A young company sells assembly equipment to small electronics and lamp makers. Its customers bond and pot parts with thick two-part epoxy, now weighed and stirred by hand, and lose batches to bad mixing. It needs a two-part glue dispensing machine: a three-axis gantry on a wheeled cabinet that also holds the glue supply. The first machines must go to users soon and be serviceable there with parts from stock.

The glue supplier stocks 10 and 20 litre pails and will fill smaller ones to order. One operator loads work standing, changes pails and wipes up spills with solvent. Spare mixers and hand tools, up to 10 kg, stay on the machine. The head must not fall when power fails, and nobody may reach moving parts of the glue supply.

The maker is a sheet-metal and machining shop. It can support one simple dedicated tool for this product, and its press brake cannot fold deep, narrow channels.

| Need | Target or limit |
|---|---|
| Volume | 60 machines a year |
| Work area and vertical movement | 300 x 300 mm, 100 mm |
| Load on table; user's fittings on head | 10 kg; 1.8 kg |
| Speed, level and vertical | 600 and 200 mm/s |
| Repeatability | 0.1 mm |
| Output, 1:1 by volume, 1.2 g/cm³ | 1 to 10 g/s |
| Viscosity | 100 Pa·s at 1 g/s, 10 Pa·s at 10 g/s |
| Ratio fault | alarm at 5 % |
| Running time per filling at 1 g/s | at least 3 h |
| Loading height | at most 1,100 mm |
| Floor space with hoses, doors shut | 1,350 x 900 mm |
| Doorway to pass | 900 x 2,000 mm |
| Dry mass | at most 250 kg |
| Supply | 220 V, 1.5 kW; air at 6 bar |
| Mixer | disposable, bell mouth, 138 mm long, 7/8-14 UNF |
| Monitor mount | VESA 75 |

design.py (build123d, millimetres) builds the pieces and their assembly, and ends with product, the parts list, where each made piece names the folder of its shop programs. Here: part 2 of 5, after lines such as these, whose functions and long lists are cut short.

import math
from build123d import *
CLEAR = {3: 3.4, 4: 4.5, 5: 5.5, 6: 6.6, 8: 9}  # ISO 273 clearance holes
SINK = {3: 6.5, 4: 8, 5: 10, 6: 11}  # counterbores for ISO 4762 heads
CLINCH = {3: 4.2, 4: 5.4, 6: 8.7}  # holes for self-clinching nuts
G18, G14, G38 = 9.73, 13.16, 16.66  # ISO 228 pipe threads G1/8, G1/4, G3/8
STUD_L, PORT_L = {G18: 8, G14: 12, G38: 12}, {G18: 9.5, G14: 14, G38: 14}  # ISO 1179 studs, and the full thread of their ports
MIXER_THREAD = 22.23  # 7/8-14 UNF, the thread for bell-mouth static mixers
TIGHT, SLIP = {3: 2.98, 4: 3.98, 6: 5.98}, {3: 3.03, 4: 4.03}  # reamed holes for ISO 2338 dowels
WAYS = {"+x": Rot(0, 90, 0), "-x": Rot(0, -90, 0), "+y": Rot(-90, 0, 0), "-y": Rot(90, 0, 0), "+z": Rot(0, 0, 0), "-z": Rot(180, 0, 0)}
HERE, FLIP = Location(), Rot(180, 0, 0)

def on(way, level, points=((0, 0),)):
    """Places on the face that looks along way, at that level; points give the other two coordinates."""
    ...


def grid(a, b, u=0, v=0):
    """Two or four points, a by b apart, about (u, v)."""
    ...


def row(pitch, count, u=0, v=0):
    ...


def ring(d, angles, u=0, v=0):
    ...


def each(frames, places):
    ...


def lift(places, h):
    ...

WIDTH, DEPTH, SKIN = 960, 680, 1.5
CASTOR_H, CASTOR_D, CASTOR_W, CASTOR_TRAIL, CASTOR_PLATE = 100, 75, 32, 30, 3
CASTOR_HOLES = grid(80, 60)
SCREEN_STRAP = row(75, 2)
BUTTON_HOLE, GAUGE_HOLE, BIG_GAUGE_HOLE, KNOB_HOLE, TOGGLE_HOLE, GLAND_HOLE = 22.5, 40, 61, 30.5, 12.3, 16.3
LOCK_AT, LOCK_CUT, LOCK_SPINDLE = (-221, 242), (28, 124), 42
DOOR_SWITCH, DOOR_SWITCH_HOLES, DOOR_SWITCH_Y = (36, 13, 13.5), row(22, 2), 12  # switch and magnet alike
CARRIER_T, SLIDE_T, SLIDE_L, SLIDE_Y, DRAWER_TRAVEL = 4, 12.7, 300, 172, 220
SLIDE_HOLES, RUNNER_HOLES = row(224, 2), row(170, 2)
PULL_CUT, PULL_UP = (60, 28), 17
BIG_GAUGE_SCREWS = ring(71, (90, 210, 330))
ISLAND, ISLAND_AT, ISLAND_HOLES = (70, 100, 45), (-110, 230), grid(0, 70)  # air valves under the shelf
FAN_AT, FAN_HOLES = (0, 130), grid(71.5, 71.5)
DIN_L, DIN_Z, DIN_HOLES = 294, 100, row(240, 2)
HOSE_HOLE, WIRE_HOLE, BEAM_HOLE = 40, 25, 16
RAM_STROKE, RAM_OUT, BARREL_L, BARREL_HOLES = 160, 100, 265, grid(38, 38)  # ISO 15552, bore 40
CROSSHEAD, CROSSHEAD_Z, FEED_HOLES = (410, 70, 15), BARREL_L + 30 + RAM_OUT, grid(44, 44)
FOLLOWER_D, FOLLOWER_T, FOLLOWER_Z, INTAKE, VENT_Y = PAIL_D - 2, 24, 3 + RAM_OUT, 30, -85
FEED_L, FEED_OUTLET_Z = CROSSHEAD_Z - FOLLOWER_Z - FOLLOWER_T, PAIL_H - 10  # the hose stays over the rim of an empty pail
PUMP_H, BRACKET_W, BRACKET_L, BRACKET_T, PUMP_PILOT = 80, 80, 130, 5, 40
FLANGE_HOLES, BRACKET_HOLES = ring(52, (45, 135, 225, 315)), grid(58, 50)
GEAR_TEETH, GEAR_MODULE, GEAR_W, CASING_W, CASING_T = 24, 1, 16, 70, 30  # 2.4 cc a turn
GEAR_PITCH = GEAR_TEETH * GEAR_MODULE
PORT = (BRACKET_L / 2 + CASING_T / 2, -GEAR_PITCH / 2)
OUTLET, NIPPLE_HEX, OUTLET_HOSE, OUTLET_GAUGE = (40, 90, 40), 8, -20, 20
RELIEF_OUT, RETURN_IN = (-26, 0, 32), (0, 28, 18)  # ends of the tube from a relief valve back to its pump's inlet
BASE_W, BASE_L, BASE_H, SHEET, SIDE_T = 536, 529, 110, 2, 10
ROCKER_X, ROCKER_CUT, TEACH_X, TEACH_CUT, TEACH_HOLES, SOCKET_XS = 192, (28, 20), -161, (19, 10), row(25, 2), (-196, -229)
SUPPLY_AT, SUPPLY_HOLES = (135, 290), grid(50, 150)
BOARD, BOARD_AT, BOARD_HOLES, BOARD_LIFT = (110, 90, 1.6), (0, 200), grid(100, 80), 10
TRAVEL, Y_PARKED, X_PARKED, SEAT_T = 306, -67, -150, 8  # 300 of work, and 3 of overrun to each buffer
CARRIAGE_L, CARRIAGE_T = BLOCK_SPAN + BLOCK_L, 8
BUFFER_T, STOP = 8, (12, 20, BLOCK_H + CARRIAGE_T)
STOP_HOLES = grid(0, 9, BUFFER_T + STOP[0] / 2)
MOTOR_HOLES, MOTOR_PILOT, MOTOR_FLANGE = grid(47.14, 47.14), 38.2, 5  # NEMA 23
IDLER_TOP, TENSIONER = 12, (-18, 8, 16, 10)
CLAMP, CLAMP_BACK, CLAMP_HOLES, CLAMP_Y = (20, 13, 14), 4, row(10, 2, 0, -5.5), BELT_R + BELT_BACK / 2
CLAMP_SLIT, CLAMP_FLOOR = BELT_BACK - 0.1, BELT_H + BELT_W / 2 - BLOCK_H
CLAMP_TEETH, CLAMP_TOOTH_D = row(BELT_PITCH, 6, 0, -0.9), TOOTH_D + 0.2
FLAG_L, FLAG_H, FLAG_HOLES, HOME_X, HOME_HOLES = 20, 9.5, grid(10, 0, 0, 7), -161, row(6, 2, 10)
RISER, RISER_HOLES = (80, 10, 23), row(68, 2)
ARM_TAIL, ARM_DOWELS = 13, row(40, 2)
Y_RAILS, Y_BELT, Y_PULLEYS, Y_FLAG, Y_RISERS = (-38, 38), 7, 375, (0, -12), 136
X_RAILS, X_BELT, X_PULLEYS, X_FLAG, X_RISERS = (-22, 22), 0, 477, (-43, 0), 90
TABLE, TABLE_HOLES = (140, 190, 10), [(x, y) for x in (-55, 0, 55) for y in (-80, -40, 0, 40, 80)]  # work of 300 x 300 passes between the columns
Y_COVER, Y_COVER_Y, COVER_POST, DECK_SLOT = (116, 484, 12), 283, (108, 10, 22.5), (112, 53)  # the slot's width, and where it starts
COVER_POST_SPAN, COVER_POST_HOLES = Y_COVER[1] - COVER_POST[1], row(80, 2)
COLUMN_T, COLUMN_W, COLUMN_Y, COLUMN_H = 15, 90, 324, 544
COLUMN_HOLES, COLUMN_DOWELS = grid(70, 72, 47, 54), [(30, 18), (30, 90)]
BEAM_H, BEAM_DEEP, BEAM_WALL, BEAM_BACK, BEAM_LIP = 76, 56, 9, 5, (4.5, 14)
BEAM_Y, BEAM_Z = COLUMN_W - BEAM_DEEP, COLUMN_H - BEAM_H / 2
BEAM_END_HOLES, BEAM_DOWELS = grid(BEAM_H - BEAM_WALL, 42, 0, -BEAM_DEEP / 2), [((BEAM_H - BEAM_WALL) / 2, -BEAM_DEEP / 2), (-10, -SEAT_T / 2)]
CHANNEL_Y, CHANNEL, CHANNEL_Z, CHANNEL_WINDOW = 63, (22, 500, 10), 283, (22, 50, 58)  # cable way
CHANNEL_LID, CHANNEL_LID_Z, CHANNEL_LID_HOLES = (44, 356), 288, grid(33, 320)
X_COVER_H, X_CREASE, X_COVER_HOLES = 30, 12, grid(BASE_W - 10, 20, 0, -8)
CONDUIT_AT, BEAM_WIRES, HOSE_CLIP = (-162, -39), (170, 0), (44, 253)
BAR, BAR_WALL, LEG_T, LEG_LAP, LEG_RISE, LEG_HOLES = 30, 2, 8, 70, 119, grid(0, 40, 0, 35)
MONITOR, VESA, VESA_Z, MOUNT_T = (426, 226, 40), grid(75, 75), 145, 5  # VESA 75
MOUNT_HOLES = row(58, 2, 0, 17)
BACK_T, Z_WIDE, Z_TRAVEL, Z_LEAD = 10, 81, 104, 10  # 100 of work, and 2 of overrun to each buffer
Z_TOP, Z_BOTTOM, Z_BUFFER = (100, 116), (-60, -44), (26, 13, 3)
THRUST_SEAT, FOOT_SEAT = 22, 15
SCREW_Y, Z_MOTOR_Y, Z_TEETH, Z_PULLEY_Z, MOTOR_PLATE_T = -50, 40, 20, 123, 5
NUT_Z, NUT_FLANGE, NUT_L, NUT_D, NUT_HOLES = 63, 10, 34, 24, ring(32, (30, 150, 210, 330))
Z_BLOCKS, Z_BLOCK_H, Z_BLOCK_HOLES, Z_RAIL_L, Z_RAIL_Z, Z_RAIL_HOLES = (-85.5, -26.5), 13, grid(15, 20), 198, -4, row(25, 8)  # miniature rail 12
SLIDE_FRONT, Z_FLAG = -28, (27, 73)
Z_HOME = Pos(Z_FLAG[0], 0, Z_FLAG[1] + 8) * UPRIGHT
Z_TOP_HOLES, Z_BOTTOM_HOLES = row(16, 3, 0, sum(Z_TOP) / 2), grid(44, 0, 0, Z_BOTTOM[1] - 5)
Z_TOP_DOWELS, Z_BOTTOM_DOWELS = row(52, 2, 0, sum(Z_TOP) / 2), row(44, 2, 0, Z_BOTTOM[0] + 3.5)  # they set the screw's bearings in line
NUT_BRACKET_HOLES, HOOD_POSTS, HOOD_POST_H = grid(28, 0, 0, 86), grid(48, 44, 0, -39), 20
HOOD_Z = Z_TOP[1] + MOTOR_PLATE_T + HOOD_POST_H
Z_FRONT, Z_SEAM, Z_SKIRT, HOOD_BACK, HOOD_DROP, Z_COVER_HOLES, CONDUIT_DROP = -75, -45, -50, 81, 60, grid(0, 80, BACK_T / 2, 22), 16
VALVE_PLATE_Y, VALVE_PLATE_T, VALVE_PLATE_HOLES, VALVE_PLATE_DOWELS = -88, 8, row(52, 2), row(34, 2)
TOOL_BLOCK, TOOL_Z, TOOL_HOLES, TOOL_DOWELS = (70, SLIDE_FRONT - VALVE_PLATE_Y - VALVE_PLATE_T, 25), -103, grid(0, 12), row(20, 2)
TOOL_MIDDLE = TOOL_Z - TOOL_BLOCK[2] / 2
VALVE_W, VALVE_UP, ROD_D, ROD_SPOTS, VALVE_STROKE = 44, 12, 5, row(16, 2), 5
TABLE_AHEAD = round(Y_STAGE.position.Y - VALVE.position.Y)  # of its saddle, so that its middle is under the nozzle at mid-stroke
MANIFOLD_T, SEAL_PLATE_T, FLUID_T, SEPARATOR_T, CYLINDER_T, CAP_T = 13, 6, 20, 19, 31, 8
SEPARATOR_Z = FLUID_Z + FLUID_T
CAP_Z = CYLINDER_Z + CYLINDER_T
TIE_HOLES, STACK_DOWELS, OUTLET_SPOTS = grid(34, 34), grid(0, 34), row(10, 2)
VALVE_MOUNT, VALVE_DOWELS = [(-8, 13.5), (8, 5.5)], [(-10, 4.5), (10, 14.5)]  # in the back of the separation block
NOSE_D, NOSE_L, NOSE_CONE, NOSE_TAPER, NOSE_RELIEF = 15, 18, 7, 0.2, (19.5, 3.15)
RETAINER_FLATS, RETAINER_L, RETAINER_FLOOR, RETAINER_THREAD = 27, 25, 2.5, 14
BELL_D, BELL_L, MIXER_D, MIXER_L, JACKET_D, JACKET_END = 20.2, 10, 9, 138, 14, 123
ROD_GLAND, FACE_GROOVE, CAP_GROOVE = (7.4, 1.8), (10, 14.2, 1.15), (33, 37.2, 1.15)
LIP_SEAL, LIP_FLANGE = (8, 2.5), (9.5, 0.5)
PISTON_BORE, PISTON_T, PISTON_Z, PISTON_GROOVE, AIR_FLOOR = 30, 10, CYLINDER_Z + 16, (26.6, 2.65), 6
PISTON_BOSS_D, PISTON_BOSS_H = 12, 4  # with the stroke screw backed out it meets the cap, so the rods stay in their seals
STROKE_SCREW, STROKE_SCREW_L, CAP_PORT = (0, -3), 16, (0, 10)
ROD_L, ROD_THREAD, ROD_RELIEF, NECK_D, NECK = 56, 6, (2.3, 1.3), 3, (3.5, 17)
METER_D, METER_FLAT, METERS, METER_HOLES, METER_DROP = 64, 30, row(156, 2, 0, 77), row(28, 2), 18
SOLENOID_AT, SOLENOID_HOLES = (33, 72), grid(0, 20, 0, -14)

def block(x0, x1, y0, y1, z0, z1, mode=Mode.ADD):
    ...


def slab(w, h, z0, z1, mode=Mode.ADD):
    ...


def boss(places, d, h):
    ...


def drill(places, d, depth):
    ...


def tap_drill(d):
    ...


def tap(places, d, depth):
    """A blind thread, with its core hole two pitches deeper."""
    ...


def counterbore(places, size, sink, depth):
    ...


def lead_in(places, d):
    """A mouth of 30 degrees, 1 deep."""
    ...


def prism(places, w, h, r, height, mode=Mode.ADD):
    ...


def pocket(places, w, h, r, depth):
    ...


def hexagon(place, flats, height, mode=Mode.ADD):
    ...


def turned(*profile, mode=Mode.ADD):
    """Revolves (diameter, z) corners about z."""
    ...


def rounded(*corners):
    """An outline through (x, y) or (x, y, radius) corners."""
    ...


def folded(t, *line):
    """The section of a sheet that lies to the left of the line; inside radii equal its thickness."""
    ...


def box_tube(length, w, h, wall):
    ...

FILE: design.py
def make_table_arm():
    """Reaches forward from the saddle, beside the Y cover."""
    length, w, h = RISER
    with BuildPart() as arm:
        block(-TABLE_AHEAD - length / 2, length / 2, -w / 2, w / 2, 0, h)
        slab(length + 4, w, ARM_TAIL, h, Mode.SUBTRACT)
        drill(on("+z", ARM_TAIL, RISER_HOLES), CLEAR[5], ARM_TAIL)
        drill(on("+z", h, [*ARM_DOWELS, (-TABLE_AHEAD, 0)]), TIGHT[4], h)
        tap(each([Pos(-TABLE_AHEAD, 0)], on("+z", h, RISER_HOLES)), 5, 13)
    return arm.part


def make_table():
    t = TABLE[2]
    with BuildPart() as table:
        prism([HERE], *TABLE[:2], 3, t)
        counterbore(each(on("+z", t, grid(0, Y_RISERS)), on("+z", 0, RISER_HOLES)), 5, 5.5, t)
        drill(on("+z", t, grid(0, Y_RISERS)), SLIP[4], t)
        drill(on("+z", t, TABLE_HOLES), 5, t)  # for fixtures
    return table.part


def make_belt_clamp():
    """The belt is pressed edgewise into the slit, where six grooves take its teeth."""
    with BuildPart() as clamp:
        block(-CLAMP[0] / 2, CLAMP[0] / 2, CLAMP_BACK - CLAMP[1], CLAMP_BACK, -CLAMP[2], 0)
        drill(on("-z", -CLAMP[2], CLAMP_TEETH), CLAMP_TOOTH_D, CLAMP[2] + CLAMP_FLOOR)
        slab(CLAMP[0], CLAMP_SLIT, -CLAMP[2], CLAMP_FLOOR, Mode.SUBTRACT)
        tap(on("+z", 0, CLAMP_HOLES), 3, 7)
    return clamp.part


def make_stop_block():
    t, w, h = STOP
    with BuildPart() as stop:
        block(BUFFER_T, BUFFER_T + t, -w / 2, w / 2, 0, h)
        drill(on("+z", h, STOP_HOLES), CLEAR[4], h)
    return stop.part


def make_end_buffer():
    """The saddle's end meets two of them squarely."""
    with BuildPart() as pad:
        slab(CARRIAGE_T, STOP[1], 0, BUFFER_T)
    return pad.part


def make_tension_block():
    x0, x1, w, h = TENSIONER
    with BuildPart() as slider:
        block(x0, x1, -w / 2, w / 2, -h, 0)
        drill([HERE], 5, h)
        tap(on("-x", x0, [(0, -h / 2)]), 4, 12)
    return slider.part


def make_home_flag():
    with BuildPart() as flag:
        with BuildSketch(Plane.YZ):
            add(folded(1, (10.5, 0), (-0.5, 0), (-0.5, -FLAG_H)))
        extrude(amount=FLAG_L / 2, both=True)
        drill(on("+z", 0, FLAG_HOLES), CLEAR[3], 1)
    return flag.part


def make_cover_post():
    with BuildPart() as post:
        slab(*COVER_POST[:2], 0, COVER_POST[2])
        drill(on("+z", COVER_POST[2], COVER_POST_HOLES), CLEAR[4], COVER_POST[2])
    return post.part


def make_y_cover():
    w, length, h = Y_COVER
    with BuildPart() as cover:
        with BuildSketch(Plane.XZ):
            add(folded(SKIN, (w / 2, -h), (w / 2, 0), (-w / 2, 0), (-w / 2, -h)))
        extrude(amount=length / 2, both=True)
        drill(each(on("+z", 0, grid(0, COVER_POST_SPAN)), on("+z", 0, COVER_POST_HOLES)), 4.8, SKIN)
    return cover.part


def make_x_cover():
    half = BEAM_H / 2
    with BuildPart() as cover:
        with BuildSketch(Plane.YZ):
            add(folded(SKIN, (half, -3), (X_CREASE, SKIN), (-half, SKIN), (-half, -5)))
        extrude(amount=BASE_W / 2 - 0.5, both=True)
        drill(on("-z", 0, X_COVER_HOLES), CLEAR[3], SKIN)
    return cover.part


# Bridge
def column(side):
    """From the lower front corner of its inner face; side is 1 on the right, -1 on the left."""
    way, outside = "+x" if side > 0 else "-x", side * COLUMN_T
    with BuildPart() as plate:
        block(0, outside, 0, COLUMN_W, 0, COLUMN_H)
        with BuildSketch(Plane.YZ.offset(outside)):  # rebate for the top frame's leg
            with Locations((0, COLUMN_H)):
                RectangleRounded(2 * BAR + 1, 2 * LEG_LAP + 1, 6)
        extrude(amount=-side * LEG_T, mode=Mode.SUBTRACT)
        drill(on(way, outside, [(BAR / 2, COLUMN_H - LEG_LAP + z) for _, z in LEG_HOLES]), 5, COLUMN_T)
        counterbore(on(way, outside, COLUMN_HOLES), 6, 6.5, COLUMN_T)
        drill(on(way, outside, COLUMN_DOWELS), TIGHT[6], COLUMN_T)
        drill(on(way, outside, [(BEAM_Y - h, BEAM_Z + w) for w, h in BEAM_END_HOLES]), CLEAR[5], COLUMN_T)
        drill(on(way, outside, [(BEAM_Y - h, BEAM_Z + w) for w, h in BEAM_DOWELS]), SLIP[4], COLUMN_T)
    return plate.part


def make_right_column():
    return column(1)


def make_left_column():
    with BuildPart() as plate:
        add(column(-1))
        pocket(on("+x", 0, [(CHANNEL_Y, CHANNEL_Z)]), CHANNEL[1], CHANNEL[0], 6, CHANNEL[2])
        tap(each([Pos(0, CHANNEL_Y, CHANNEL_LID_Z)], on("+x", 0, CHANNEL_LID_HOLES)), 3, 6)
        drill(on("-x", -COLUMN_T, [(BEAM_Y + SEAT_T + TENSIONER[3] / 2, BEAM_Z)]), CLEAR[4], COLUMN_T)
        tap(on("-x", -COLUMN_T, [HOSE_CLIP]), 4, 9)
    return plate.part


def make_channel_lid():
    with BuildPart() as lid:
        prism(on("+x", 0), CHANNEL_LID[1], CHANNEL_LID[0], 2, SKIN)
        drill(on("-x", 0, CHANNEL_LID_HOLES), CLEAR[3], SKIN)
    return lid.part


def make_frame_leg():
    with BuildPart() as leg:
        with BuildSketch(Plane.YZ):
            add(rounded((-BAR / 2, 0, 6), (BAR / 2, 0, 6), (BAR / 2, LEG_LAP + LEG_RISE + BAR), (-BAR / 2, LEG_LAP + LEG_RISE + BAR)))
        extrude(amount=LEG_T / 2, both=True)
        drill(on("+x", LEG_T / 2, LEG_HOLES), CLEAR[5], LEG_T)
    return leg.part


def make_top_bar():
    return box_tube(BASE_W + 2 * (COLUMN_T - LEG_T), BAR, BAR, BAR_WALL)


def make_monitor_bracket():
    """From the back of its upright, on top of the bar."""
    top = VESA_Z + 48
    with BuildPart() as bracket:
        with BuildSketch(Plane.YZ):
            add(folded(MOUNT_T, (3 - BAR, 0), (0, 0), (0, top)))
        extrude(amount=38, both=True)
        prism(on("-y", 0, [(0, VESA_Z)]), 96, 96, 6, MOUNT_T)
        drill(on("+y", 0, [(x, VESA_Z + z) for x, z in VESA] + MOUNT_HOLES), CLEAR[4], MOUNT_T)
    return bracket.part


# Z unit
def make_z_back_plate():
    half = Z_WIDE / 2
    side = [(15, TOOL_Z + 2), (27, Z_BOTTOM[0] - 2, 8), (half, Z_SKIRT - 2), (half, Z_TOP[1])]
    with BuildPart() as plate:
        with BuildSketch(Plane.XZ):
            add(rounded(*side, *[(-c[0], *c[1:]) for c in side[::-1]]))
        extrude(amount=-BACK_T)
        counterbore(on("-y", 0, [(x, z) for x, _ in RISER_HOLES for _, z in grid(0, X_RISERS)]), 5, 5.5, BACK_T)
        drill(on("-y", 0, grid(0, X_RISERS)), SLIP[4], BACK_T)
        counterbore(on("+y", BACK_T, [(v, z + u) for z in Z_BLOCKS for u, v in Z_BLOCK_HOLES]), 3, 5, BACK_T)
        counterbore(on("+y", BACK_T, Z_TOP_HOLES + Z_BOTTOM_HOLES), 4, 5, BACK_T)
        drill(on("+y", BACK_T, Z_TOP_DOWELS + Z_BOTTOM_DOWELS), SLIP[3], BACK_T)
        drill(each([Z_HOME], on("+z", 0, HOME_HOLES)), 3, BACK_T)
        tap(on("+x", half, Z_COVER_HOLES) + on("-x", -half, Z_COVER_HOLES), 3, 6)
    return plate.part


def make_z_top_plate():
    t = Z_TOP[1] - Z_TOP[0]
    with BuildPart() as plate:
        block(-32, 32, SCREW_Y - 20, 0, 0, t)
        drill(on("+z", t, [(0, SCREW_Y)]), THRUST_SEAT, 14)  # slip fit for a pair of 708 bearings
        lead_in(on("+z", t, [(0, SCREW_Y)]), THRUST_SEAT)
        drill(on("+z", t, [(0, SCREW_Y)]), 18, t)
        tap(on("+z", t, HOOD_POSTS), 4, 8)
        tap(on("+y", 0, [(x, t / 2) for x, _ in Z_TOP_HOLES]), 4, 9)
        drill(on("+y", 0, [(x, t / 2) for x, _ in Z_TOP_DOWELS]), TIGHT[3], 7)
    return plate.part


def make_z_bottom_plate():
    t = Z_BOTTOM[1] - Z_BOTTOM[0]
    with BuildPart() as plate:
        block(-27, 27, SCREW_Y - 22, 0, 0, t)
        pocket(on("+z", t), 34, -2 * SLIDE_FRONT + 4, 3.5, t)  # the slide passes here
        drill(on("+z", t, [(0, SCREW_Y)]), FOOT_SEAT, 5.5)  # seat for a floating 696 bearing
        lead_in(on("+z", t, [(0, SCREW_Y)]), FOOT_SEAT)
        drill(on("+z", t, [(0, SCREW_Y)]), 12, t)
        drill(on("+z", t, row(33, 2, 0, SCREW_Y)), 3, t)
        tap(on("+y", 0, [(x, z - Z_BOTTOM[0]) for x, z in Z_BOTTOM_HOLES]), 4, 9)
        drill(on("+y", 0, [(x, z - Z_BOTTOM[0]) for x, z in Z_BOTTOM_DOWELS]), TIGHT[3], 7)
    return plate.part


def make_z_motor_plate():
    """Holds the bearing pair down, and slides to tension the belt."""
    with BuildPart() as plate:
        prism([HERE], 64, 140, 3, MOTOR_PLATE_T)
        drill(on("-z", 0, [(0, SCREW_Y)]), 18, MOTOR_PLATE_T)
        drill(on("-z", 0, [(0, Z_MOTOR_Y)]), MOTOR_PILOT + 0.2, MOTOR_PLATE_T)
        drill(each([Pos(0, Z_MOTOR_Y)], on("-z", 0, MOTOR_HOLES)), 4, MOTOR_PLATE_T)
        pocket(on("-z", 0, HOOD_POSTS), CLEAR[4], 6.5, CLEAR[4] / 2, MOTOR_PLATE_T)
    return plate.part


def make_z_slide():
    top, low, t = NUT_Z + NUT_L - 2, TOOL_Z - TOOL_BLOCK[2], -SLIDE_FRONT - Z_BLOCK_H
    with BuildPart() as slide:
        with BuildSketch(Plane.XZ):
            add(rounded((-15, low), (15, low), (15, NUT_Z + 2, 6), (30, NUT_Z + 2), (30, top), (-21, top), (-21, NUT_Z + 2), (-15, NUT_Z + 2, 5.5)))
        extrude(amount=t)
        tap(on("+y", 0, [(0, Z_RAIL_Z + z) for z, _ in Z_RAIL_HOLES]), 3, 8)
        tap(on("+y", 0, [(Z_FLAG[0] - v, Z_FLAG[1] + u) for u, v in FLAG_HOLES]), 3, 8)
        drill(on("+y", 0, NUT_BRACKET_HOLES), CLEAR[4], t)
        drill(each([Pos(0, 0, TOOL_MIDDLE)], on("+y", 0, TOOL_HOLES)), CLEAR[5], t)
        drill(each([Pos(0, 0, TOOL_MIDDLE)], on("+y", 0, TOOL_DOWELS)), SLIP[3], t)
    return slide.part


def make_nut_bracket():
    h, back = NUT_L - NUT_FLANGE, SLIDE_FRONT - SCREW_Y
    with BuildPart() as bracket:
        block(-20, 20, -16, back, 0, h)
        drill(on("-z", 0), NUT_D + 0.5, h)
        tap(on("-z", 0, NUT_HOLES), 4, 8)
        tap(on("+y", back, [(x, z - NUT_Z - NUT_FLANGE) for x, z in NUT_BRACKET_HOLES]), 4, 11.5)
    return bracket.part


def make_z_buffer():
    return washer(Z_BUFFER[1], Z_BUFFER[0], Z_BUFFER[2])


def make_z_cover():
    half = Z_WIDE / 2 + SKIN
    with BuildPart() as cover:
        with BuildSketch(Plane.XY.offset(Z_SKIRT)):
            add(folded(SKIN, (-half, Z_SEAM), (-half, Z_FRONT), (half, Z_FRONT), (half, BACK_T)))
        extrude(amount=HOOD_Z - Z_SKIRT - 0.5)
        pocket(on("-y", Z_FRONT, [(30, 104)]), 4, 48, 2, SKIN)
        drill(on("+x", half, Z_COVER_HOLES), 3.8, SKIN)
    return cover.part


def make_z_cover_side():  # butt-welded on, as the brake can't fold so deep a channel
    with BuildPart() as side:
        block(-SKIN, 0, Z_SEAM, BACK_T, Z_SKIRT, HOOD_Z - 0.5)
        drill(on("+x", 0, Z_COVER_HOLES), 3.8, SKIN)
    return side.part


def make_z_hood():
    half, start = Z_WIDE / 2 + SKIN, BACK_T + 2
    with BuildPart() as hood:
        with BuildSketch(Plane.XZ.offset(-start)):
            add(folded(SKIN, (half, -HOOD_DROP), (half, SKIN), (-half, SKIN), (-half, -HOOD_DROP)))
        extrude(amount=start + 2 * SKIN - HOOD_BACK)
        with BuildSketch(Plane.YZ):
            add(folded(SKIN, (HOOD_BACK, -HOOD_DROP), (HOOD_BACK, SKIN), (Z_FRONT, SKIN)))
        extrude(amount=half - 2 * SKIN, both=True)
        block(-half, half, Z_FRONT, BACK_T, 0, SKIN)
        drill(on("-z", 0, HOOD_POSTS), CLEAR[4], SKIN)
        drill(on("+y", HOOD_BACK, [(0, -CONDUIT_DROP)]), GLAND_HOLE, SKIN)
    return hood.part


def make_tool_block():
    w, length, h = TOOL_BLOCK
    with BuildPart() as tool:
        block(-w / 2, w / 2, -length, 0, -h / 2, h / 2)
        tap(on("+y", 0, TOOL_HOLES) + on("-y", -length, VALVE_PLATE_HOLES), 5, 14)
        drill(on("+y", 0, TOOL_DOWELS) + on("-y", -length, VALVE_PLATE_DOWELS), TIGHT[3], 7)
    return tool.part


def make_valve_plate():
    """Carries valve, meters and solenoid; heights as the valve's."""
    (x, z), (w, _, h) = METERS[1], TOOL_BLOCK
    foot, valve = [Pos(0, 0, -VALVE_UP - h / 2)], [Pos(0, 0, SEPARATOR_Z)]
    half = [(w / 2, -VALVE_UP - h, 1), (w / 2, -VALVE_UP, 1), (22, -VALVE_UP, 2), (22, 38), (x + 22, z - 16, 6), (x + 22, z + 16, 6), (42, z + 30), (42, z + 50, 3)]
    with BuildPart() as plate:
        with BuildSketch(Plane.XZ):
            add(rounded(*half, *[(-c[0], *c[1:]) for c in half[::-1]]))
        extrude(amount=-VALVE_PLATE_T)
        drill(each(valve, on("-y", 0, VALVE_MOUNT)) + each(foot, on("-y", 0, VALVE_PLATE_HOLES)), CLEAR[5], VALVE_PLATE_T)
        drill(each(valve, on("-y", 0, VALVE_DOWELS)) + each(foot, on("-y", 0, VALVE_PLATE_DOWELS)), SLIP[3], VALVE_PLATE_T)
        drill(each(on("-y", 0, METERS), on("+z", 0, METER_HOLES)), CLEAR[5], VALVE_PLATE_T)
        drill(each(on("-y", 0, [SOLENOID_AT]), on("+z", 0, SOLENOID_HOLES)), 3, VALVE_PLATE_T)
        drill(on("-y", 0, row(68, 2, 0, z + 40) + row(42, 2, 0, z + 40)), 4, VALVE_PLATE_T)  # for hose clips
    return plate.part


# Dispensing valve
def valve_block(t, tie=CLEAR[4]):
    prism([HERE], VALVE_W, VALVE_W, 2, t)
    drill(on("+z", t, TIE_HOLES), tie, t)


def face_groove(places, inner, outer, depth):
    with BuildSketch(*places) as groove:
        Circle(outer / 2)
        Circle(inner / 2, mode=Mode.SUBTRACT)
    extrude(groove.sketch, amount=-depth, dir=Plane(places[0]).z_dir, mode=Mode.SUBTRACT)


def manifold_blank(nose_d):
    """A and B stay apart to the face of the nose."""
    with BuildPart() as manifold:
        valve_block(MANIFOLD_T)
        boss(on("-z", 0), nose_d, NOSE_L)
        drill(on("-z", 0, TIE_HOLES), SINK[4], 6)
        drill(on("-z", 0, STACK_DOWELS), SLIP[4], MANIFOLD_T)
        drill(on("+z", MANIFOLD_T, ROD_SPOTS), 7.5, 7)
        drill(on("-z", -NOSE_L, OUTLET_SPOTS), 3.2, NOSE_L + MANIFOLD_T - 3)
    return manifold.part


def make_manifold():
    """The mixer's bell seals on the cone of the nose, and the retainer screws on behind it."""
    (neck, relief), shoulder, clear = NOSE_RELIEF, NOSE_CONE - NOSE_L, MIXER_THREAD + 2
    with BuildPart() as manifold:
        add(manifold_blank(MIXER_THREAD))
        turned((neck, 0), (neck, -relief), (clear, -relief), (clear, 0), mode=Mode.SUBTRACT)
        turned((NOSE_D, -NOSE_L), (clear, -NOSE_L), (clear, shoulder + 2), (MIXER_THREAD - 2, shoulder), (NOSE_D + NOSE_TAPER * NOSE_CONE, shoulder), mode=Mode.SUBTRACT)
    return manifold.part


def make_mixer_retainer():
    """A union nut: it draws jacket and bell on to the cone, backs the bell's wall, and holds 1.3 kN at 60 bar."""
    with BuildPart() as retainer:
        hexagon(HERE, RETAINER_FLATS, -RETAINER_L)
        drill([HERE], MIXER_THREAD, RETAINER_THREAD)
        drill([HERE], tap_drill(MIXER_THREAD), RETAINER_L - RETAINER_FLOOR)
        drill([HERE], JACKET_D + 0.25, RETAINER_L)
    return retainer.part


def make_seal_plate():
    with BuildPart() as plate:
        valve_block(SEAL_PLATE_T)
        drill(on("-z", 0, STACK_DOWELS), SLIP[4], SEAL_PLATE_T)
        drill(on("-z", 0, ROD_SPOTS), ROD_D + 0.3, SEAL_PLATE_T)
        drill(on("-z", 0, ROD_SPOTS), 7.5, SEAL_PLATE_T - 1.5)
        face_groove(on("+z", SEAL_PLATE_T, ROD_SPOTS), *FACE_GROOVE)
        face_groove(on("-z", 0, ROD_SPOTS), *FACE_GROOVE)
    return plate.part


def make_fluid_body():
    with BuildPart() as body:
        valve_block(FLUID_T)
        drill(on("+z", FLUID_T, ROD_SPOTS), ROD_D + 0.5, FLUID_T)
        drill(on("+z", FLUID_T, STACK_DOWELS), TIGHT[4], FLUID_T)
        for step in (LIP_SEAL, LIP_FLANGE):  # the next block clamps each seal by its flange
            drill(on("+z", FLUID_T, ROD_SPOTS) + on("-z", 0, ROD_SPOTS), *step)
        inlets = on("+x", VALVE_W / 2, [(0, FLUID_T / 2)]) + on("-x", -VALVE_W / 2, [(0, FLUID_T / 2)])
        drill(inlets, G18, PORT_L[G18])
        drill(inlets, tap_drill(G18), VALVE_W / 2 - ROD_SPOTS[1][0])
    return body.part


def make_separation_block():
    with BuildPart() as body:
        valve_block(SEPARATOR_T, 4)
        drill(on("+z", SEPARATOR_T, ROD_SPOTS), ROD_D + 0.2, SEPARATOR_T)
        pocket(on("-y", -VALVE_W / 2, [(0, 8)]), 27, 10, 5, 27)  # a leak shows in this window
        drill(on("+z", SEPARATOR_T, STACK_DOWELS), SLIP[4], SEPARATOR_T)
        tap(on("+y", VALVE_W / 2, VALVE_MOUNT), 5, 10)
        drill(on("+y", VALVE_W / 2, VALVE_DOWELS), TIGHT[3], 7)
    return body.part


def make_air_cylinder():
    with BuildPart() as body:
        valve_block(CYLINDER_T)
        drill(on("+z", CYLINDER_T), PISTON_BORE, CAP_Z - PISTON_Z + VALVE_STROKE)
        lead_in(on("+z", CYLINDER_T), PISTON_BORE)
        drill(on("+z", CYLINDER_T), PISTON_BORE - 4, CYLINDER_T - AIR_FLOOR)
        drill(on("-z", 0, STACK_DOWELS), TIGHT[4], 7)
        drill(on("-z", 0, ROD_SPOTS), ROD_D + 0.2, AIR_FLOOR)
        drill(on("-z", 0, ROD_SPOTS), *ROD_GLAND)
        port = on("-x", -VALVE_W / 2, [(0, AIR_FLOOR + 2)])
        tap(port, 5, 4.5)
        drill(port, 2.5, 11)
    return body.part


def make_cylinder_cap():
    with BuildPart() as cap:
        valve_block(CAP_T)
        drill(on("+z", CAP_T, TIE_HOLES), SINK[4], 2)
        drill(on("+z", CAP_T, [STROKE_SCREW, CAP_PORT]), 5, CAP_T)
        face_groove(on("-z", 0), *CAP_GROOVE)
    return cap.part


def make_valve_piston():
    d, (root, w) = PISTON_BORE - 0.2, PISTON_GROOVE
    low, high = (PISTON_T - w) / 2, (PISTON_T + w) / 2
    with BuildPart() as piston:
        turned((0, 0), (d - 1, 0), (d, 0.5), (d, low), (root, low), (root, high), (d, high), (d, PISTON_T), (0, PISTON_T))
        boss(on("+z", PISTON_T), PISTON_BOSS_D, PISTON_BOSS_H)
        tap(on("-z", 0, ROD_SPOTS), 3, ROD_THREAD + 1)
    return piston.part


def make_valve_rod(stock=0.0):
    """Hardened, and ground where it runs in the seals; stock is what the lathe leaves there, a side."""
    d = ROD_D + 2 * stock
    with BuildPart() as rod:
        turned((0, 0), (ROD_D - 1, 0), (d, 0.8 + 1.6 * stock), (d, NECK[0] - 2.2 * stock), (NECK_D, NECK[0] + 2.2), (NECK_D, NECK[1] - 1), (d, NECK[1] + stock),
               (d, ROD_L), (ROD_RELIEF[0], ROD_L), (ROD_RELIEF[0], ROD_L + ROD_RELIEF[1]), (3, ROD_L + ROD_RELIEF[1]),
               (3, ROD_L + ROD_THREAD - 0.4), (2.2, ROD_L + ROD_THREAD), (0, ROD_L + ROD_THREAD))
    return rod.part


def make_motion_board():
    with BuildPart() as board:
        slab(*BOARD[:2], 0, BOARD[2])
        drill(on("-z", 0, BOARD_HOLES), 3.2, BOARD[2])
    return board.part


# Standard parts
def cap_screw(d, length):
    head, key = {3: (5.5, 2.5), 4: (7, 3), 5: (8.5, 4), 6: (10, 5), 8: (13, 6)}[d]
    with BuildPart() as screw:
        turned((0, -length), (d, -length), (d, 0), (head, 0), (head, d), (0, d))
        hexagon(Pos(0, 0, d), key, -0.55 * d, Mode.SUBTRACT)
    return screw.part


def button_screw(d, length):
    with BuildPart() as screw:
        turned((0, -length), (d, -length), (d, 0), (1.9 * d, 0), (1.9 * d, 0.12 * d), (d, 0.55 * d), (0, 0.55 * d))
        hexagon(Pos(0, 0, 0.55 * d), {3: 2, 4: 2.5, 5: 3, 6: 4}[d], -0.33 * d, Mode.SUBTRACT)
    return screw.part


def sunk_screw(d, length):
    with BuildPart() as screw:
        turned((0, -length), (d, -length), (d, -0.62 * d), (2.24 * d, 0), (0, 0))
        hexagon(HERE, d - 2, -0.4 * d, Mode.SUBTRACT)
    return screw.part


def set_screw(d, length):
    with BuildPart() as screw:
        turned((0, -length), (0.7 * d, -length), (d, 0.15 * d - length), (d, 0), (0, 0))
        hexagon(HERE, d / 2, -d / 2, Mode.SUBTRACT)
    return screw.part


def nut(d, flats, h):
    with BuildPart() as body:
        hexagon(HERE, flats, h)
        drill([FLIP], d, h)
    return body.part


def clinch_nut(d):
    across, h = {3: (6.3, 1.5), 4: (7.9, 2), 6: (11, 4)}[d]
    return round_part((d, -0.9), (CLINCH[d], -0.9), (CLINCH[d], 0), (across, 0), (across, h), (d, h))


def weld_stud():
    return round_part((0, 0), (13, 0), (13, 1), (6, 1), (6, 12), (0, 12))


def dowel(d, length):
    return round_part((0, 0), (0.8 * d, 0), (d, d / 10), (d, length - d / 10), (0.8 * d, length), (0, length))


def washer(bore, d, t):
    with BuildPart() as body:
        turned((bore, 0), (d, 0), (d, t), (bore, t))
    return body.part


def round_part(*profile):
    with BuildPart() as body:
        turned(*profile)
    return body.part


def o_ring(bore, cord):
    with BuildPart() as seal:
        Torus((bore + cord) / 2, cord / 2)
    return seal.part


def standoff(d, flats, h, stud):
    with BuildPart() as post:
        hexagon(HERE, flats, h)
        boss([FLIP], d, stud)
        drill([Pos(0, 0, h)], d, 8)
    return post.part


def grommet(hole, bore, t):
    with BuildPart() as body:
        boss(on("+z", 0) + on("-z", -t), {BEAM_HOLE: 21, WIRE_HOLE: 31, HOSE_HOLE: 48}[hole], 2)
        fillet(body.edges().filter_by(GeomType.CIRCLE), 0.8)
        boss([FLIP], hole, t)
        drill(on("+z", 2), bore, t + 4)
    return body.part


# Bought units: cabinet fittings
CASTOR_AXLE = Pos(-CASTOR_TRAIL, 0, CASTOR_D / 2 - CASTOR_H) * Rot(90, 0, 0)


def make_castor_plate():
    with BuildPart() as plate:
        prism([HERE], 100, 85, 8, -CASTOR_PLATE)
        drill(on("+z", 0, CASTOR_HOLES), CLEAR[8], CASTOR_PLATE)
        turned((0, -2), (50, -2), (60, -6.8), (10, -6.8), (10, -14.6), (15, -14.6), (11, -17), (0, -17))
    return plate.part


def make_castor_fork():
    axle = CASTOR_AXLE.position
    with BuildPart() as fork:
        with BuildSketch(Plane.XZ):
            add(rounded((20, -11.5), (-25, -11.5), (-31, -21.5), (-52, -21.5, 4), (axle.X - 11, axle.Z - 11, 8), (axle.X + 9, axle.Z - 11, 8), (20, -24)))
        extrude(amount=23, both=True)
        block(-60, 30, -20, 20, -90, -14.5, Mode.SUBTRACT)
        turned((0, -6.9), (60, -6.9), (64, -11.5), (0, -11.5))
        drill([HERE], 10.2, 20)
        boss(lift([CASTOR_AXLE], -23), 12, 46)
        for side in (HERE, FLIP):
            hexagon(CASTOR_AXLE * side * Pos(0, 0, 23), 13, 5)
        with BuildSketch(Plane.XZ):  # brake pedal
            Polygon((-38, -21.5), (-66, -22), (-100, -34), (-99, -37), (-65, -25.5), (-38, -24), align=None)
        extrude(amount=20.5, both=True)
    return fork.part


def make_castor_wheel():
    half = [(12.2, 19.8), (24, 19.8), (24, 8), (52, 8), (56, CASTOR_W / 2), (CASTOR_D - 7, CASTOR_W / 2), (CASTOR_D, CASTOR_W / 2 - 4.5)]
    return round_part(*half, *[(d, -z) for d, z in half[::-1]])


def make_door_lock():
    with BuildPart() as lock:
        prism([HERE], 36, 140, 3, 3)
        prism([HERE], LOCK_CUT[0] - 0.4, LOCK_CUT[1] - 0.4, 1, -22)
        boss(on("-z", -22, [(-10, LOCK_SPINDLE - 10), (10, LOCK_SPINDLE + 10)]), 4, 3)
        drill(on("+z", 3, [(0, LOCK_SPINDLE)]), 10.2, 25)
    return lock.part


def make_lock_handle():
    with BuildPart() as handle:
        prism([Pos(0, -26, 3.1)], 20, 88, 4, 5)
        boss(on("-z", 3.1), 10, 25.2)
        slab(7, 7, -22.1, -26)
    return handle.part


def make_lock_tongue():
    with BuildPart() as tongue:
        prism([Pos(-27, 0, -22.1)], 70, 16, 8, -3)
        slab(7, 7, -22, -26, Mode.SUBTRACT)
    return tongue.part


def make_lock_button():
    with BuildPart() as button:
        prism([HERE], 22, 36, 6, 5)
        drill([Pos(0, -3, 5)], 14, 1)
        pocket([Pos(0, -3, 5)], 2, 8, 0.5, 3)
    return button.part


def door_switch_half(hole):
    with BuildPart() as case:
        prism([HERE], *DOOR_SWITCH[:2], 2, DOOR_SWITCH[2])
        drill(on("-z", 0, DOOR_SWITCH_HOLES), hole, DOOR_SWITCH[2])
    return case.part


def panel_clamp(cut):
    """The frame that draws a unit against the front of its panel."""
    with BuildPart() as clamp:
        prism([Pos(0, 0, -SKIN)], cut[0] + 6, cut[1] + 6, 2, -8)
        pocket([HERE], cut[0] - 0.4, cut[1] - 0.4, 1, 12)
    return clamp.part


def snap_case(cut, depth):
    """A case for a panel cut-out, with a spring barb on each side."""
    half = cut[0] / 2 - 0.1
    prism([HERE], cut[0] - 5, cut[1] - 0.3, 1, -depth)
    with BuildSketch(Plane.XZ) as barbs:
        Polygon((half - 1, 0), (half - 1, -9), (half, -9), (half + 0.6, -SKIN), (half, -SKIN), (half, 0), align=None)
        mirror(about=Plane.YZ)
    extrude(barbs.sketch, amount=cut[1] / 2 - 4, both=True)


def make_drawer_pull():
    with BuildPart() as pull:
        prism([Pos(0, -3)], 72, 45, 3, 2)
        snap_case(PULL_CUT, 13)
        pocket([Pos(0, 1, 2)], 51, 20, 8, 13.5)
        boss([Pos(0, -18, 2)], 6, 0.8)
    return pull.part


def make_slide_channel():
    with BuildPart() as channel:
        block(-SLIDE_L / 2, SLIDE_L / 2 + 1.2, -17.5, 17.5, 0, 11.7)
        slab(SLIDE_L, 32.6, 1.2, 10.5, Mode.SUBTRACT)
        slab(SLIDE_L, 24, 10.5, 12, Mode.SUBTRACT)
        drill(on("-z", 0, SLIDE_HOLES), CLEAR[4], 2)
    return channel.part


def make_slide_catch():
    """The runner stops here, and passes only when it is forced."""
    with BuildPart() as catch:
        block(SLIDE_L / 2 - DRAWER_TRAVEL - 13, SLIDE_L / 2 - DRAWER_TRAVEL - 5, -16.3, 16.3, 1.2, 4.9)
    return catch.part


def make_slide_runner():
    with BuildPart() as runner:
        slab(SLIDE_L, 32.4, 5, 10.4)
        slab(SLIDE_L, 21, 10.4, SLIDE_T)
        block(SLIDE_L / 2 - 5, SLIDE_L / 2, -10, 10, 3.9, 5)
        drill(on("+z", SLIDE_T, SLIDE_HOLES), 9, SLIDE_T)
        drill(on("+z", SLIDE_T, RUNNER_HOLES), 4, SLIDE_T)
    return runner.part


# Bought units: controls
def touch_screen(size, cut, glass):
    with BuildPart() as screen:
        prism([HERE], *size, 4, 5)
        prism([HERE], cut[0] - 0.4, cut[1] - 0.4, 1, -30)
        pocket([Pos(0, 3, 5)], *glass, 1, 1.5)
        drill(on("-z", -30, SCREEN_STRAP), 4, 9)
    return screen.part


def screen_strap(cut):
    """Draws a touch panel against its cut-out from behind."""
    with BuildPart() as strap:
        slab(cut[0] + 8, 30, -32.5, -SKIN)
        slab(cut[0] + 4, 30, -30.5, 0, Mode.SUBTRACT)
        drill(on("-z", -32.5, SCREEN_STRAP), CLEAR[4], 2)
    return strap.part


def pane(w, h):
    with BuildPart() as glass:
        prism([HERE], w, h, 1, 1)
    return glass.part


def make_monitor():
    w, h, deep = MONITOR
    with BuildPart() as monitor:
        with BuildSketch():
            RectangleRounded(w - 150, h - 70, 20)
        with BuildSketch(Plane.XY.offset(deep - 16)):
            RectangleRounded(w - 20, h - 16, 10)
        loft()
        prism([Pos(0, 0, deep - 16)], w, h, 3, 16)
        pocket([Pos(0, 2, deep)], w - 22, h - 26, 1, 2)
        drill(on("-z", 0, VESA), 4, 9)
    return monitor.part


def make_air_gauge():
    return round_part((0, 2), (38, 2), (38, 6), (42, 6), (44, 4), (44, 0), (39.5, 0), (39.5, -20), (G18, -20), (G18, -32), (3, -32), (3, -22), (0, -22))


def make_gauge_clamp():
    with BuildPart() as clamp:
        slab(46, 14, -23.5, 0)
        slab(42, 14, -21, 0, Mode.SUBTRACT)
        hexagon(Pos(0, 0, -23.5), 14, -18)
        drill([Pos(0, 0, -20)], G18, 13)
        drill([HERE], 4.2, 42)
    return clamp.part


def make_glue_gauge():
    with BuildPart() as gauge:
        turned((0, 5), (55, 5), (55, 10), (61, 10), (64, 7), (64, 0), (60, 0), (60, -24), (G14, -24), (G14, -46), (4.2, -46), (4.2, -30), (0, -30))
        boss(on("+z", 0, BIG_GAUGE_SCREWS), 9, 1.5)
        drill(on("-z", 0, BIG_GAUGE_SCREWS), CLEAR[3], 1.5)
    return gauge.part

def dial(d):
    with BuildPart() as face:
        boss([HERE], d, 1)
        drill([FLIP], 2, 1)
        with Locations((0, 0, 1)), PolarLocations(0.42 * d, 11, -45, 270, endpoint=True):
            Box(0.09 * d, 0.7, 0.6, mode=Mode.SUBTRACT)
    return face.part


def pointer(d):
    with BuildPart() as hand:
        with BuildSketch():
            Polygon((-0.16 * d, -1.4), (0.38 * d, -0.3), (0.38 * d, 0.3), (-0.16 * d, 1.4), align=None)
            Circle(0.06 * d)
        extrude(amount=1.2)
        boss([FLIP], 2, 1)
    return hand.part


def make_regulator():
    """From the back of its panel."""
    with BuildPart() as body:
        prism([HERE], 40, 40, 5, -42)
        turned((0, 0), (30, 0), (30, 11), (27, 11), (27, 37), (24, 40), (0, 40))
        drill(on("+z", 40, ring(28.5, range(0, 360, 30))), 3, 22)
        boss(on("-z", -42, row(22, 2)), 12, 10)
    return body.part


def make_toggle_valve():
    """From the back of its panel."""
    with BuildPart() as valve:
        slab(20, 30, -36, 0)
        turned((0, 0), (12, 0), (12, 11), (4, 11), (7, 26), (5, 28), (0, 28))
        boss(on("-z", -36, [(0, -10), (0, 0), (0, 10)]), 8, 8)
    return valve.part


def make_contact_block():
    """From the back of its panel."""
    with BuildPart() as contacts:
        boss([FLIP], 29, 8)
        prism([Pos(0, 0, -8)], 30, 36, 2, -34)
        drill([HERE], 22, 16)
    return contacts.part


def make_isolator_knob():
    with BuildPart() as knob:
        prism([HERE], 48, 48, 4, 6)
        turned((0, -15), (22, -15), (22, 6), (36, 6), (34, 14), (0, 14))
        prism([HERE], 10, 40, 3, 26)
    return knob.part


def make_rocker_switch():
    with BuildPart() as switch:
        prism([HERE], 32, 24, 1, 2)
        snap_case(ROCKER_CUT, 22)
        with BuildSketch(Plane.XZ):
            Polygon((-12, 2), (12, 2), (12, 7), (0, 4), (-12, 3), align=None)
        extrude(amount=8.5, both=True)
    return switch.part


def make_teach_socket():
    with BuildPart() as socket:
        prism([HERE], 31, 12.5, 1.5, 1)
        prism([Pos(0, 0, -9)], TEACH_CUT[0] - 2, TEACH_CUT[1] - 1.5, 2.5, 16)
        drill(on("-z", 0, TEACH_HOLES), CLEAR[3], 1)
        drill(on("+z", 7, row(2.77, 5, 0, 1.4) + row(2.77, 4, 0, -1.4)), 1.1, 4)
    return socket.part


def elbow(thread, stud, d, height, reach, bore):
    """An angled fitting that seats on z = 0 and leaves along +x."""
    with BuildPart() as fitting:
        boss([FLIP], thread, stud)
        hexagon(HERE, d + 1, 4)
        boss([HERE], d, height + d / 2)
        boss(on("+x", 0, [(0, height)]), d - 1, reach)
        drill([Pos(0, 0, height + bore / 2)], min(bore, thread - 2.5), height + bore / 2 + stud)
        drill(on("+x", reach, [(0, height)]), bore - 0.4, reach)
    return fitting.part


def union(thread, stud, flats, length, bore):
    """A straight fitting with a swivel nut and a ferrule."""
    with BuildPart() as fitting:
        boss([FLIP], thread, stud)
        boss([HERE], flats - 3, length)
        hexagon(HERE, flats, 0.2 * length)
        hexagon(Pos(0, 0, 0.62 * length), flats, 0.3 * length)
        drill([Pos(0, 0, length)], bore, length + stud)
    return fitting.part


def tube_nut(place, tube):
    """The nut and mouth of a compression end."""
    hexagon(place, tube + 6, -9)
    drill([place], tube, 8)


def tube_union(tube):
    with BuildPart() as fitting:
        boss([Pos(0, 0, -STUD_L[G18])], G18, STUD_L[G18] + 16)
        hexagon(HERE, 14, 5)
        tube_nut(Pos(0, 0, 16), tube)
        drill([Pos(0, 0, 16)], tube - 2, STUD_L[G18] + 16)
    return fitting.part


def make_gauge_adaptor():
    with BuildPart() as fitting:
        hexagon(Pos(0, 0, -STUD_L[G14]), 19, STUD_L[G14] + 5)
        boss([HERE], 8, 18)
        tube_nut(Pos(0, 0, 18), 4)
        drill([HERE], G14, STUD_L[G14])
        drill([FLIP], 2, 18)
    return fitting.part


def make_link_connector():
    with BuildPart() as plug:
        turned((0, -9), (16, -9), (16, 0), (20, 0), (20, 4), (12, 4), (12, 8), (15, 8), (15, 30), (0, 30))
        boss(on("+x", 0, [(0, 22)]), 12, 30)
    return plug.part


def make_hose_clip():
    with BuildPart() as clip:
        boss(on("+x", -6, [(-29, 20)]), 40, 12)
        block(-6, 6, -29, 7, 0, 2)
        drill(on("+x", 6, [(-29, 20)]), 37, 12)
        drill([FLIP], CLEAR[4], 2)
    return clip.part


def make_mains_plug():
    with BuildPart() as plug:
        prism([HERE], 36, 40, 8, 22)
        for x, z in ((-7, 6), (7, 6), (0, 14)):
            block(x - 0.75, x + 0.75, 20, 38, z - 3, z + 3)
    return plug.part


def make_air_unit():
    with BuildPart() as unit:
        block(-20, 20, -15, 15, -90, 0)
        boss(on("-y", -15, [(0, -26)]), 32, 70)
        block(-11, 11, -50, -15, -85, -57)
        drill([HERE], 16, 12)
        boss(on("-z", -90, row(13, 3)), 11, 10)
        boss(on("+x", 20, [(0, -72)]), 14, 10)
    return unit.part


def make_valve_island():
    w, length, h = ISLAND
    with BuildPart() as island:
        slab(w, length, -30, 0)
        prism(on("-z", -30, row(16, 4)), 15, length - 10, 1, h - 30)
        boss(on("-y", -length / 2, row(16, 4, 0, -20.5)) + on("+x", w / 2, [(36.5, -20.5)]), 13, 10)
        drill(on("+z", 0, ISLAND_HOLES), 4, 10)
    return island.part


def make_fan():
    with BuildPart() as fan:
        prism([HERE], 80, 80, 4, -25)
        drill([HERE], 76, 25)
        boss([FLIP], 32, 25)
        with Locations((0, 0, -12)), PolarLocations(26.5, 7):
            Box(24, 1.2, 18, rotation=(40, 0, 0))
        drill(on("+z", 0, FAN_HOLES), 4, 25)
    return fan.part


def make_din_rail():
    with BuildPart() as rail:  # EN 60715, 35 x 7.5
        slab(DIN_L, 27, 0, 7.5)
        slab(DIN_L, 35, 6.5, 7.5)
        slab(DIN_L, 25, 1, 7.5, Mode.SUBTRACT)
        drill(on("-z", 0, DIN_HOLES), CLEAR[4], 1)
    return rail.part


def din_module(w, h, deep):
    with BuildPart() as module:
        slab(w, h, 7.5, deep - 18)
        slab(w, 45, deep - 18, deep)
        slab(w, 38, 4.5, 7.5)
        slab(w, 35, 6.5, 7.5, Mode.SUBTRACT)
        slab(w, 34, 4.5, 6.5, Mode.SUBTRACT)
        for side in (-1, 1):
            drill(on("+z", deep - 18, row(9, int(w // 9), 0, side * (h / 2 - 8))), 4.5, 4)
    return module.part


def finned_case(w, h, deep, holes):
    """A drive or computer on a foot plate with two screw holes."""
    with BuildPart() as case:
        slab(w, holes[1][1] * 2 + 10, 0, 3)
        slab(w, h, 3, deep)
        with Locations((-5, 0, deep)), GridLocations(7, 1, int(w // 7) - 2, 1):
            Box(3, h - 20, 6, mode=Mode.SUBTRACT)
        drill(on("-z", 0, holes), 4.8, 3)
    return case.part


def make_robot_supply():
    with BuildPart() as supply:
        slab(115, 215, 0, 30)
        block(-45, 45, -108, -93, 14, 30, Mode.SUBTRACT)
        drill(on("+z", 14, row(9.5, 9, 0, -100)), 6, 2)
        drill(on("-z", 0, SUPPLY_HOLES), 4, 6)
    return supply.part


# Bought units: feed and metering
def make_ram_barrel():
    with BuildPart() as barrel:
        prism([HERE], 50, 50, 10, BARREL_L)
        prism([HERE, Pos(0, 0, BARREL_L - 33)], 54, 54, 5, 33)
        boss([Pos(0, 0, -4)], 35, BARREL_L + 24)
        boss(on("+y", 27, [(0, 16), (0, BARREL_L - 16)]), 14, 14)
        block(-3, 3, -29, -25, 40, 66)  # reed switch: pail empty
        drill([Pos(0, 0, BARREL_L + 20)], 16.2, 80)
        drill([Pos(0, 0, 60 + RAM_STROKE)], 40, RAM_STROKE + 20)
        drill(on("-z", 0, BARREL_HOLES), 6, 16)
    return barrel.part


def make_ram_rod():
    """From its shoulder."""
    low = 10 - BARREL_L
    return round_part((0, low), (39.8, low), (39.8, low + 20), (16, low + 20), (16, 0), (12, 0), (12, 24), (0, 24))


FEED_OUTLET, FEED_AIR = each([Rot(0, 0, 45)], on("+x", 32, [(0, FEED_OUTLET_Z)]) + on("+x", 52, [(0, FEED_L - 40)]))


def make_feed_pump():
    with BuildPart() as pump:
        turned((22, -20), (INTAKE, -20), (INTAKE, 0), (50, 0), (50, 14), (42, 14), (42, FEED_L - 106), (86, FEED_L - 100), (86, FEED_L - 88),
               (80, FEED_L - 88), (80, FEED_L - 15), (86, FEED_L - 15), (86, FEED_L), (0, FEED_L), (0, FEED_OUTLET_Z + 10), (22, FEED_OUTLET_Z + 10))
        boss(lift([FEED_OUTLET, FEED_AIR], -17), 26, 17)
        drill([FEED_OUTLET], G38, PORT_L[G38])
        drill([FEED_OUTLET], 9, 30)
        drill([FEED_AIR], G14, PORT_L[G14])
        boss([Rot(0, 0, 45) * on("-x", -18, [(0, 60)])[0]], 12, 24)  # bleed valve
        drill(on("+z", FEED_L, FEED_HOLES), 6, 13)
    return pump.part


def make_feed_regulator():
    with BuildPart() as body:
        boss([Pos(0, 0, -STUD_L[G14])], G14, STUD_L[G14] + 60)
        hexagon(HERE, 17, 6)
        prism([Pos(0, 0, 6)], 40, 40, 5, 40)
        boss(on("-y", -20, [(0, 26)]), 34, 35)
        drill(on("-y", -55, [(0, 26)]), 26, 1.5)
    return body.part


def make_follower_vent():
    with BuildPart() as vent:
        turned((0, -10), (G18, -10), (G18, 0), (15, 0), (15, 8), (8, 8), (8, 46), (0, 46))
        boss(on("+x", -20, [(0, 40)]), 5, 40)
    return vent.part


def pump_gear(phase):
    """Involute teeth of 20 degrees; the first stands phase degrees from +x."""
    pitch_r, points = GEAR_PITCH / 2, []
    involute = lambda r: math.tan(a := math.acos(min(1, pitch_r * math.cos(math.radians(20)) / r))) - a
    radii = [pitch_r + k * GEAR_MODULE for k in (-1.25, -0.6, 0, 0.5, 1)]
    flank = [(r, math.degrees((math.pi * GEAR_MODULE / 4 - 0.02) / pitch_r + involute(pitch_r) - involute(r))) for r in radii]
    for k in range(GEAR_TEETH):
        middle = phase + 360 * k / GEAR_TEETH
        points += [ring(2 * r, [middle - half])[0] for r, half in flank] + [ring(2 * r, [middle + half])[0] for r, half in flank[::-1]]
    with BuildSketch(Plane.XY.offset(CASING_T + 0.05)) as teeth:
        Polygon(*points, align=None)
    extrude(teeth.sketch, amount=GEAR_W - 0.1)


def make_pump_drive_gear():
    with BuildPart() as gear:
        pump_gear(0)
        boss([Pos(0, 0, -70)], 12, 70 + CASING_T + GEAR_W + 10)
        block(-2, 2, 4, 7.5, -68, -50)
    return gear.part


def make_pump_idle_gear():
    with BuildPart() as gear:
        pump_gear(180 / GEAR_TEETH)
        boss([Pos(0, 0, CASING_T - 12)], 12, GEAR_W + 22)
    return gear.part


PUMP_MIDDLE, GEAR_SPOTS, GEAR_PORTS = Pos(0, PORT[1]), [(0, 0), (0, -GEAR_PITCH)], row(19, 2, 0, PORT[1])
PUMP_PORTS = [on(way, side * CASING_W / 2, [(PORT[1], CASING_T / 2)])[0] for way, side in (("-x", -1), ("+x", 1))]


def make_pump_casing():
    with BuildPart() as casing:
        prism([PUMP_MIDDLE], CASING_W, 90, 10, CASING_T)
        turned((0, 0), (PUMP_PILOT, 0), (PUMP_PILOT, -6), (30, -6), (30, -22), (36, -22), (36, -36), (0, -36))  # packed gland and its nut
        drill([Pos(0, 0, CASING_T)], 12.1, CASING_T + 36)
        drill(on("+z", CASING_T, GEAR_SPOTS[1:]), 12.1, 13)
        drill(PUMP_PORTS, G38, PORT_L[G38])
        drill(PUMP_PORTS, 9, 28)
        drill(on("+z", CASING_T, GEAR_PORTS), 8, CASING_T / 2)
        drill(on("-z", 0, FLANGE_HOLES), 5, 8)
    return casing.part


def make_pump_cavity_plate():
    with BuildPart() as plate:
        boss([PUMP_MIDDLE], CASING_W, GEAR_W)
        drill(on("-z", 0, GEAR_SPOTS), GEAR_PITCH + 2 * GEAR_MODULE + 0.1, GEAR_W)
        drill(on("-z", 0, GEAR_PORTS), 10, GEAR_W)
    return plate.part


def make_pump_cover():
    with BuildPart() as cover:
        boss([PUMP_MIDDLE], CASING_W, 16)
        drill(on("-z", 0, GEAR_SPOTS), 12.1, 11)
        for bolt in on("+z", 16, grid(42, 34, 0, PORT[1])):
            boss([bolt], 13, 8)
            hexagon(bolt * Pos(0, 0, 8), 6, -4, Mode.SUBTRACT)
    return cover.part


def make_reducer():
    with BuildPart() as case:
        turned((14.2, 3), (PUMP_PILOT, 3), (PUMP_PILOT, 0), (60, 0), (60, -50), (0, -50), (0, -20.1), (30, -20.1), (30, -9.9), (14.2, -9.9))
        prism([Pos(0, 0, -50)], 60, 60, 5, -28)
        drill(on("+z", 0, FLANGE_HOLES), 5, 9)
    return case.part


def make_reducer_shaft():
    with BuildPart() as shaft:
        turned((0, -20), (29.8, -20), (29.8, -10), (14, -10), (14, 38), (0, 38))
        block(-2.5, 2.5, 4, 9, 16, 36)
    return shaft.part


def make_pump_servo():
    with BuildPart() as motor:
        prism([HERE], 60, 60, 9, -92)
        boss(on("-z", -92), 54, 28)
        block(-10, 10, 30, 42, -60, -40)
        block(-9, 9, 24, 40, -115, -97)
    return motor.part


COUPLING_SCREWS = on("+y", 19, [(0, 12), (0, 57)])


def make_pump_coupling():
    with BuildPart() as coupling:
        turned((14, 0), (38, 0), (38, 26), (35, 26), (35, 42), (38, 42), (38, 68), (12, 68), (12, 45), (0, 45), (0, 25), (14, 25))
        block(-2.5, 2.5, 0, 9.3, 0, 25, Mode.SUBTRACT)
        block(-2, 2, 0, 7.8, 45, 68, Mode.SUBTRACT)
        drill(COUPLING_SCREWS, 5, 12)
    return coupling.part


def make_pipe_nipple():
    end = STUD_L[G38]
    with BuildPart() as nipple:
        boss([Pos(0, 0, -end)], G38, NIPPLE_HEX + 2 * end)
        hexagon(HERE, 19, NIPPLE_HEX)
        drill(on("-z", -end), 9, NIPPLE_HEX + 2 * end)
    return nipple.part


def make_inlet_elbow():
    branch = Pos(RETURN_IN) * WAYS["+y"]
    with BuildPart() as fitting:
        add(elbow(G38, STUD_L[G38], 22, RETURN_IN[2], 45, 10))
        boss([branch * FLIP], 12, 20)
        tube_nut(branch, 8)
        drill([branch], 6, RETURN_IN[1])
    return fitting.part


def port_device(d, length):
    """A sensor or relief valve on a G1/4 stud."""
    with BuildPart() as device:
        turned((5, -STUD_L[G14]), (G14, -STUD_L[G14]), (G14, 2), (d, 8), (d, length - 12), (12, length - 12), (12, length), (0, length), (0, 0), (5, 0))
        hexagon(HERE, 22, 9)
    return device.part
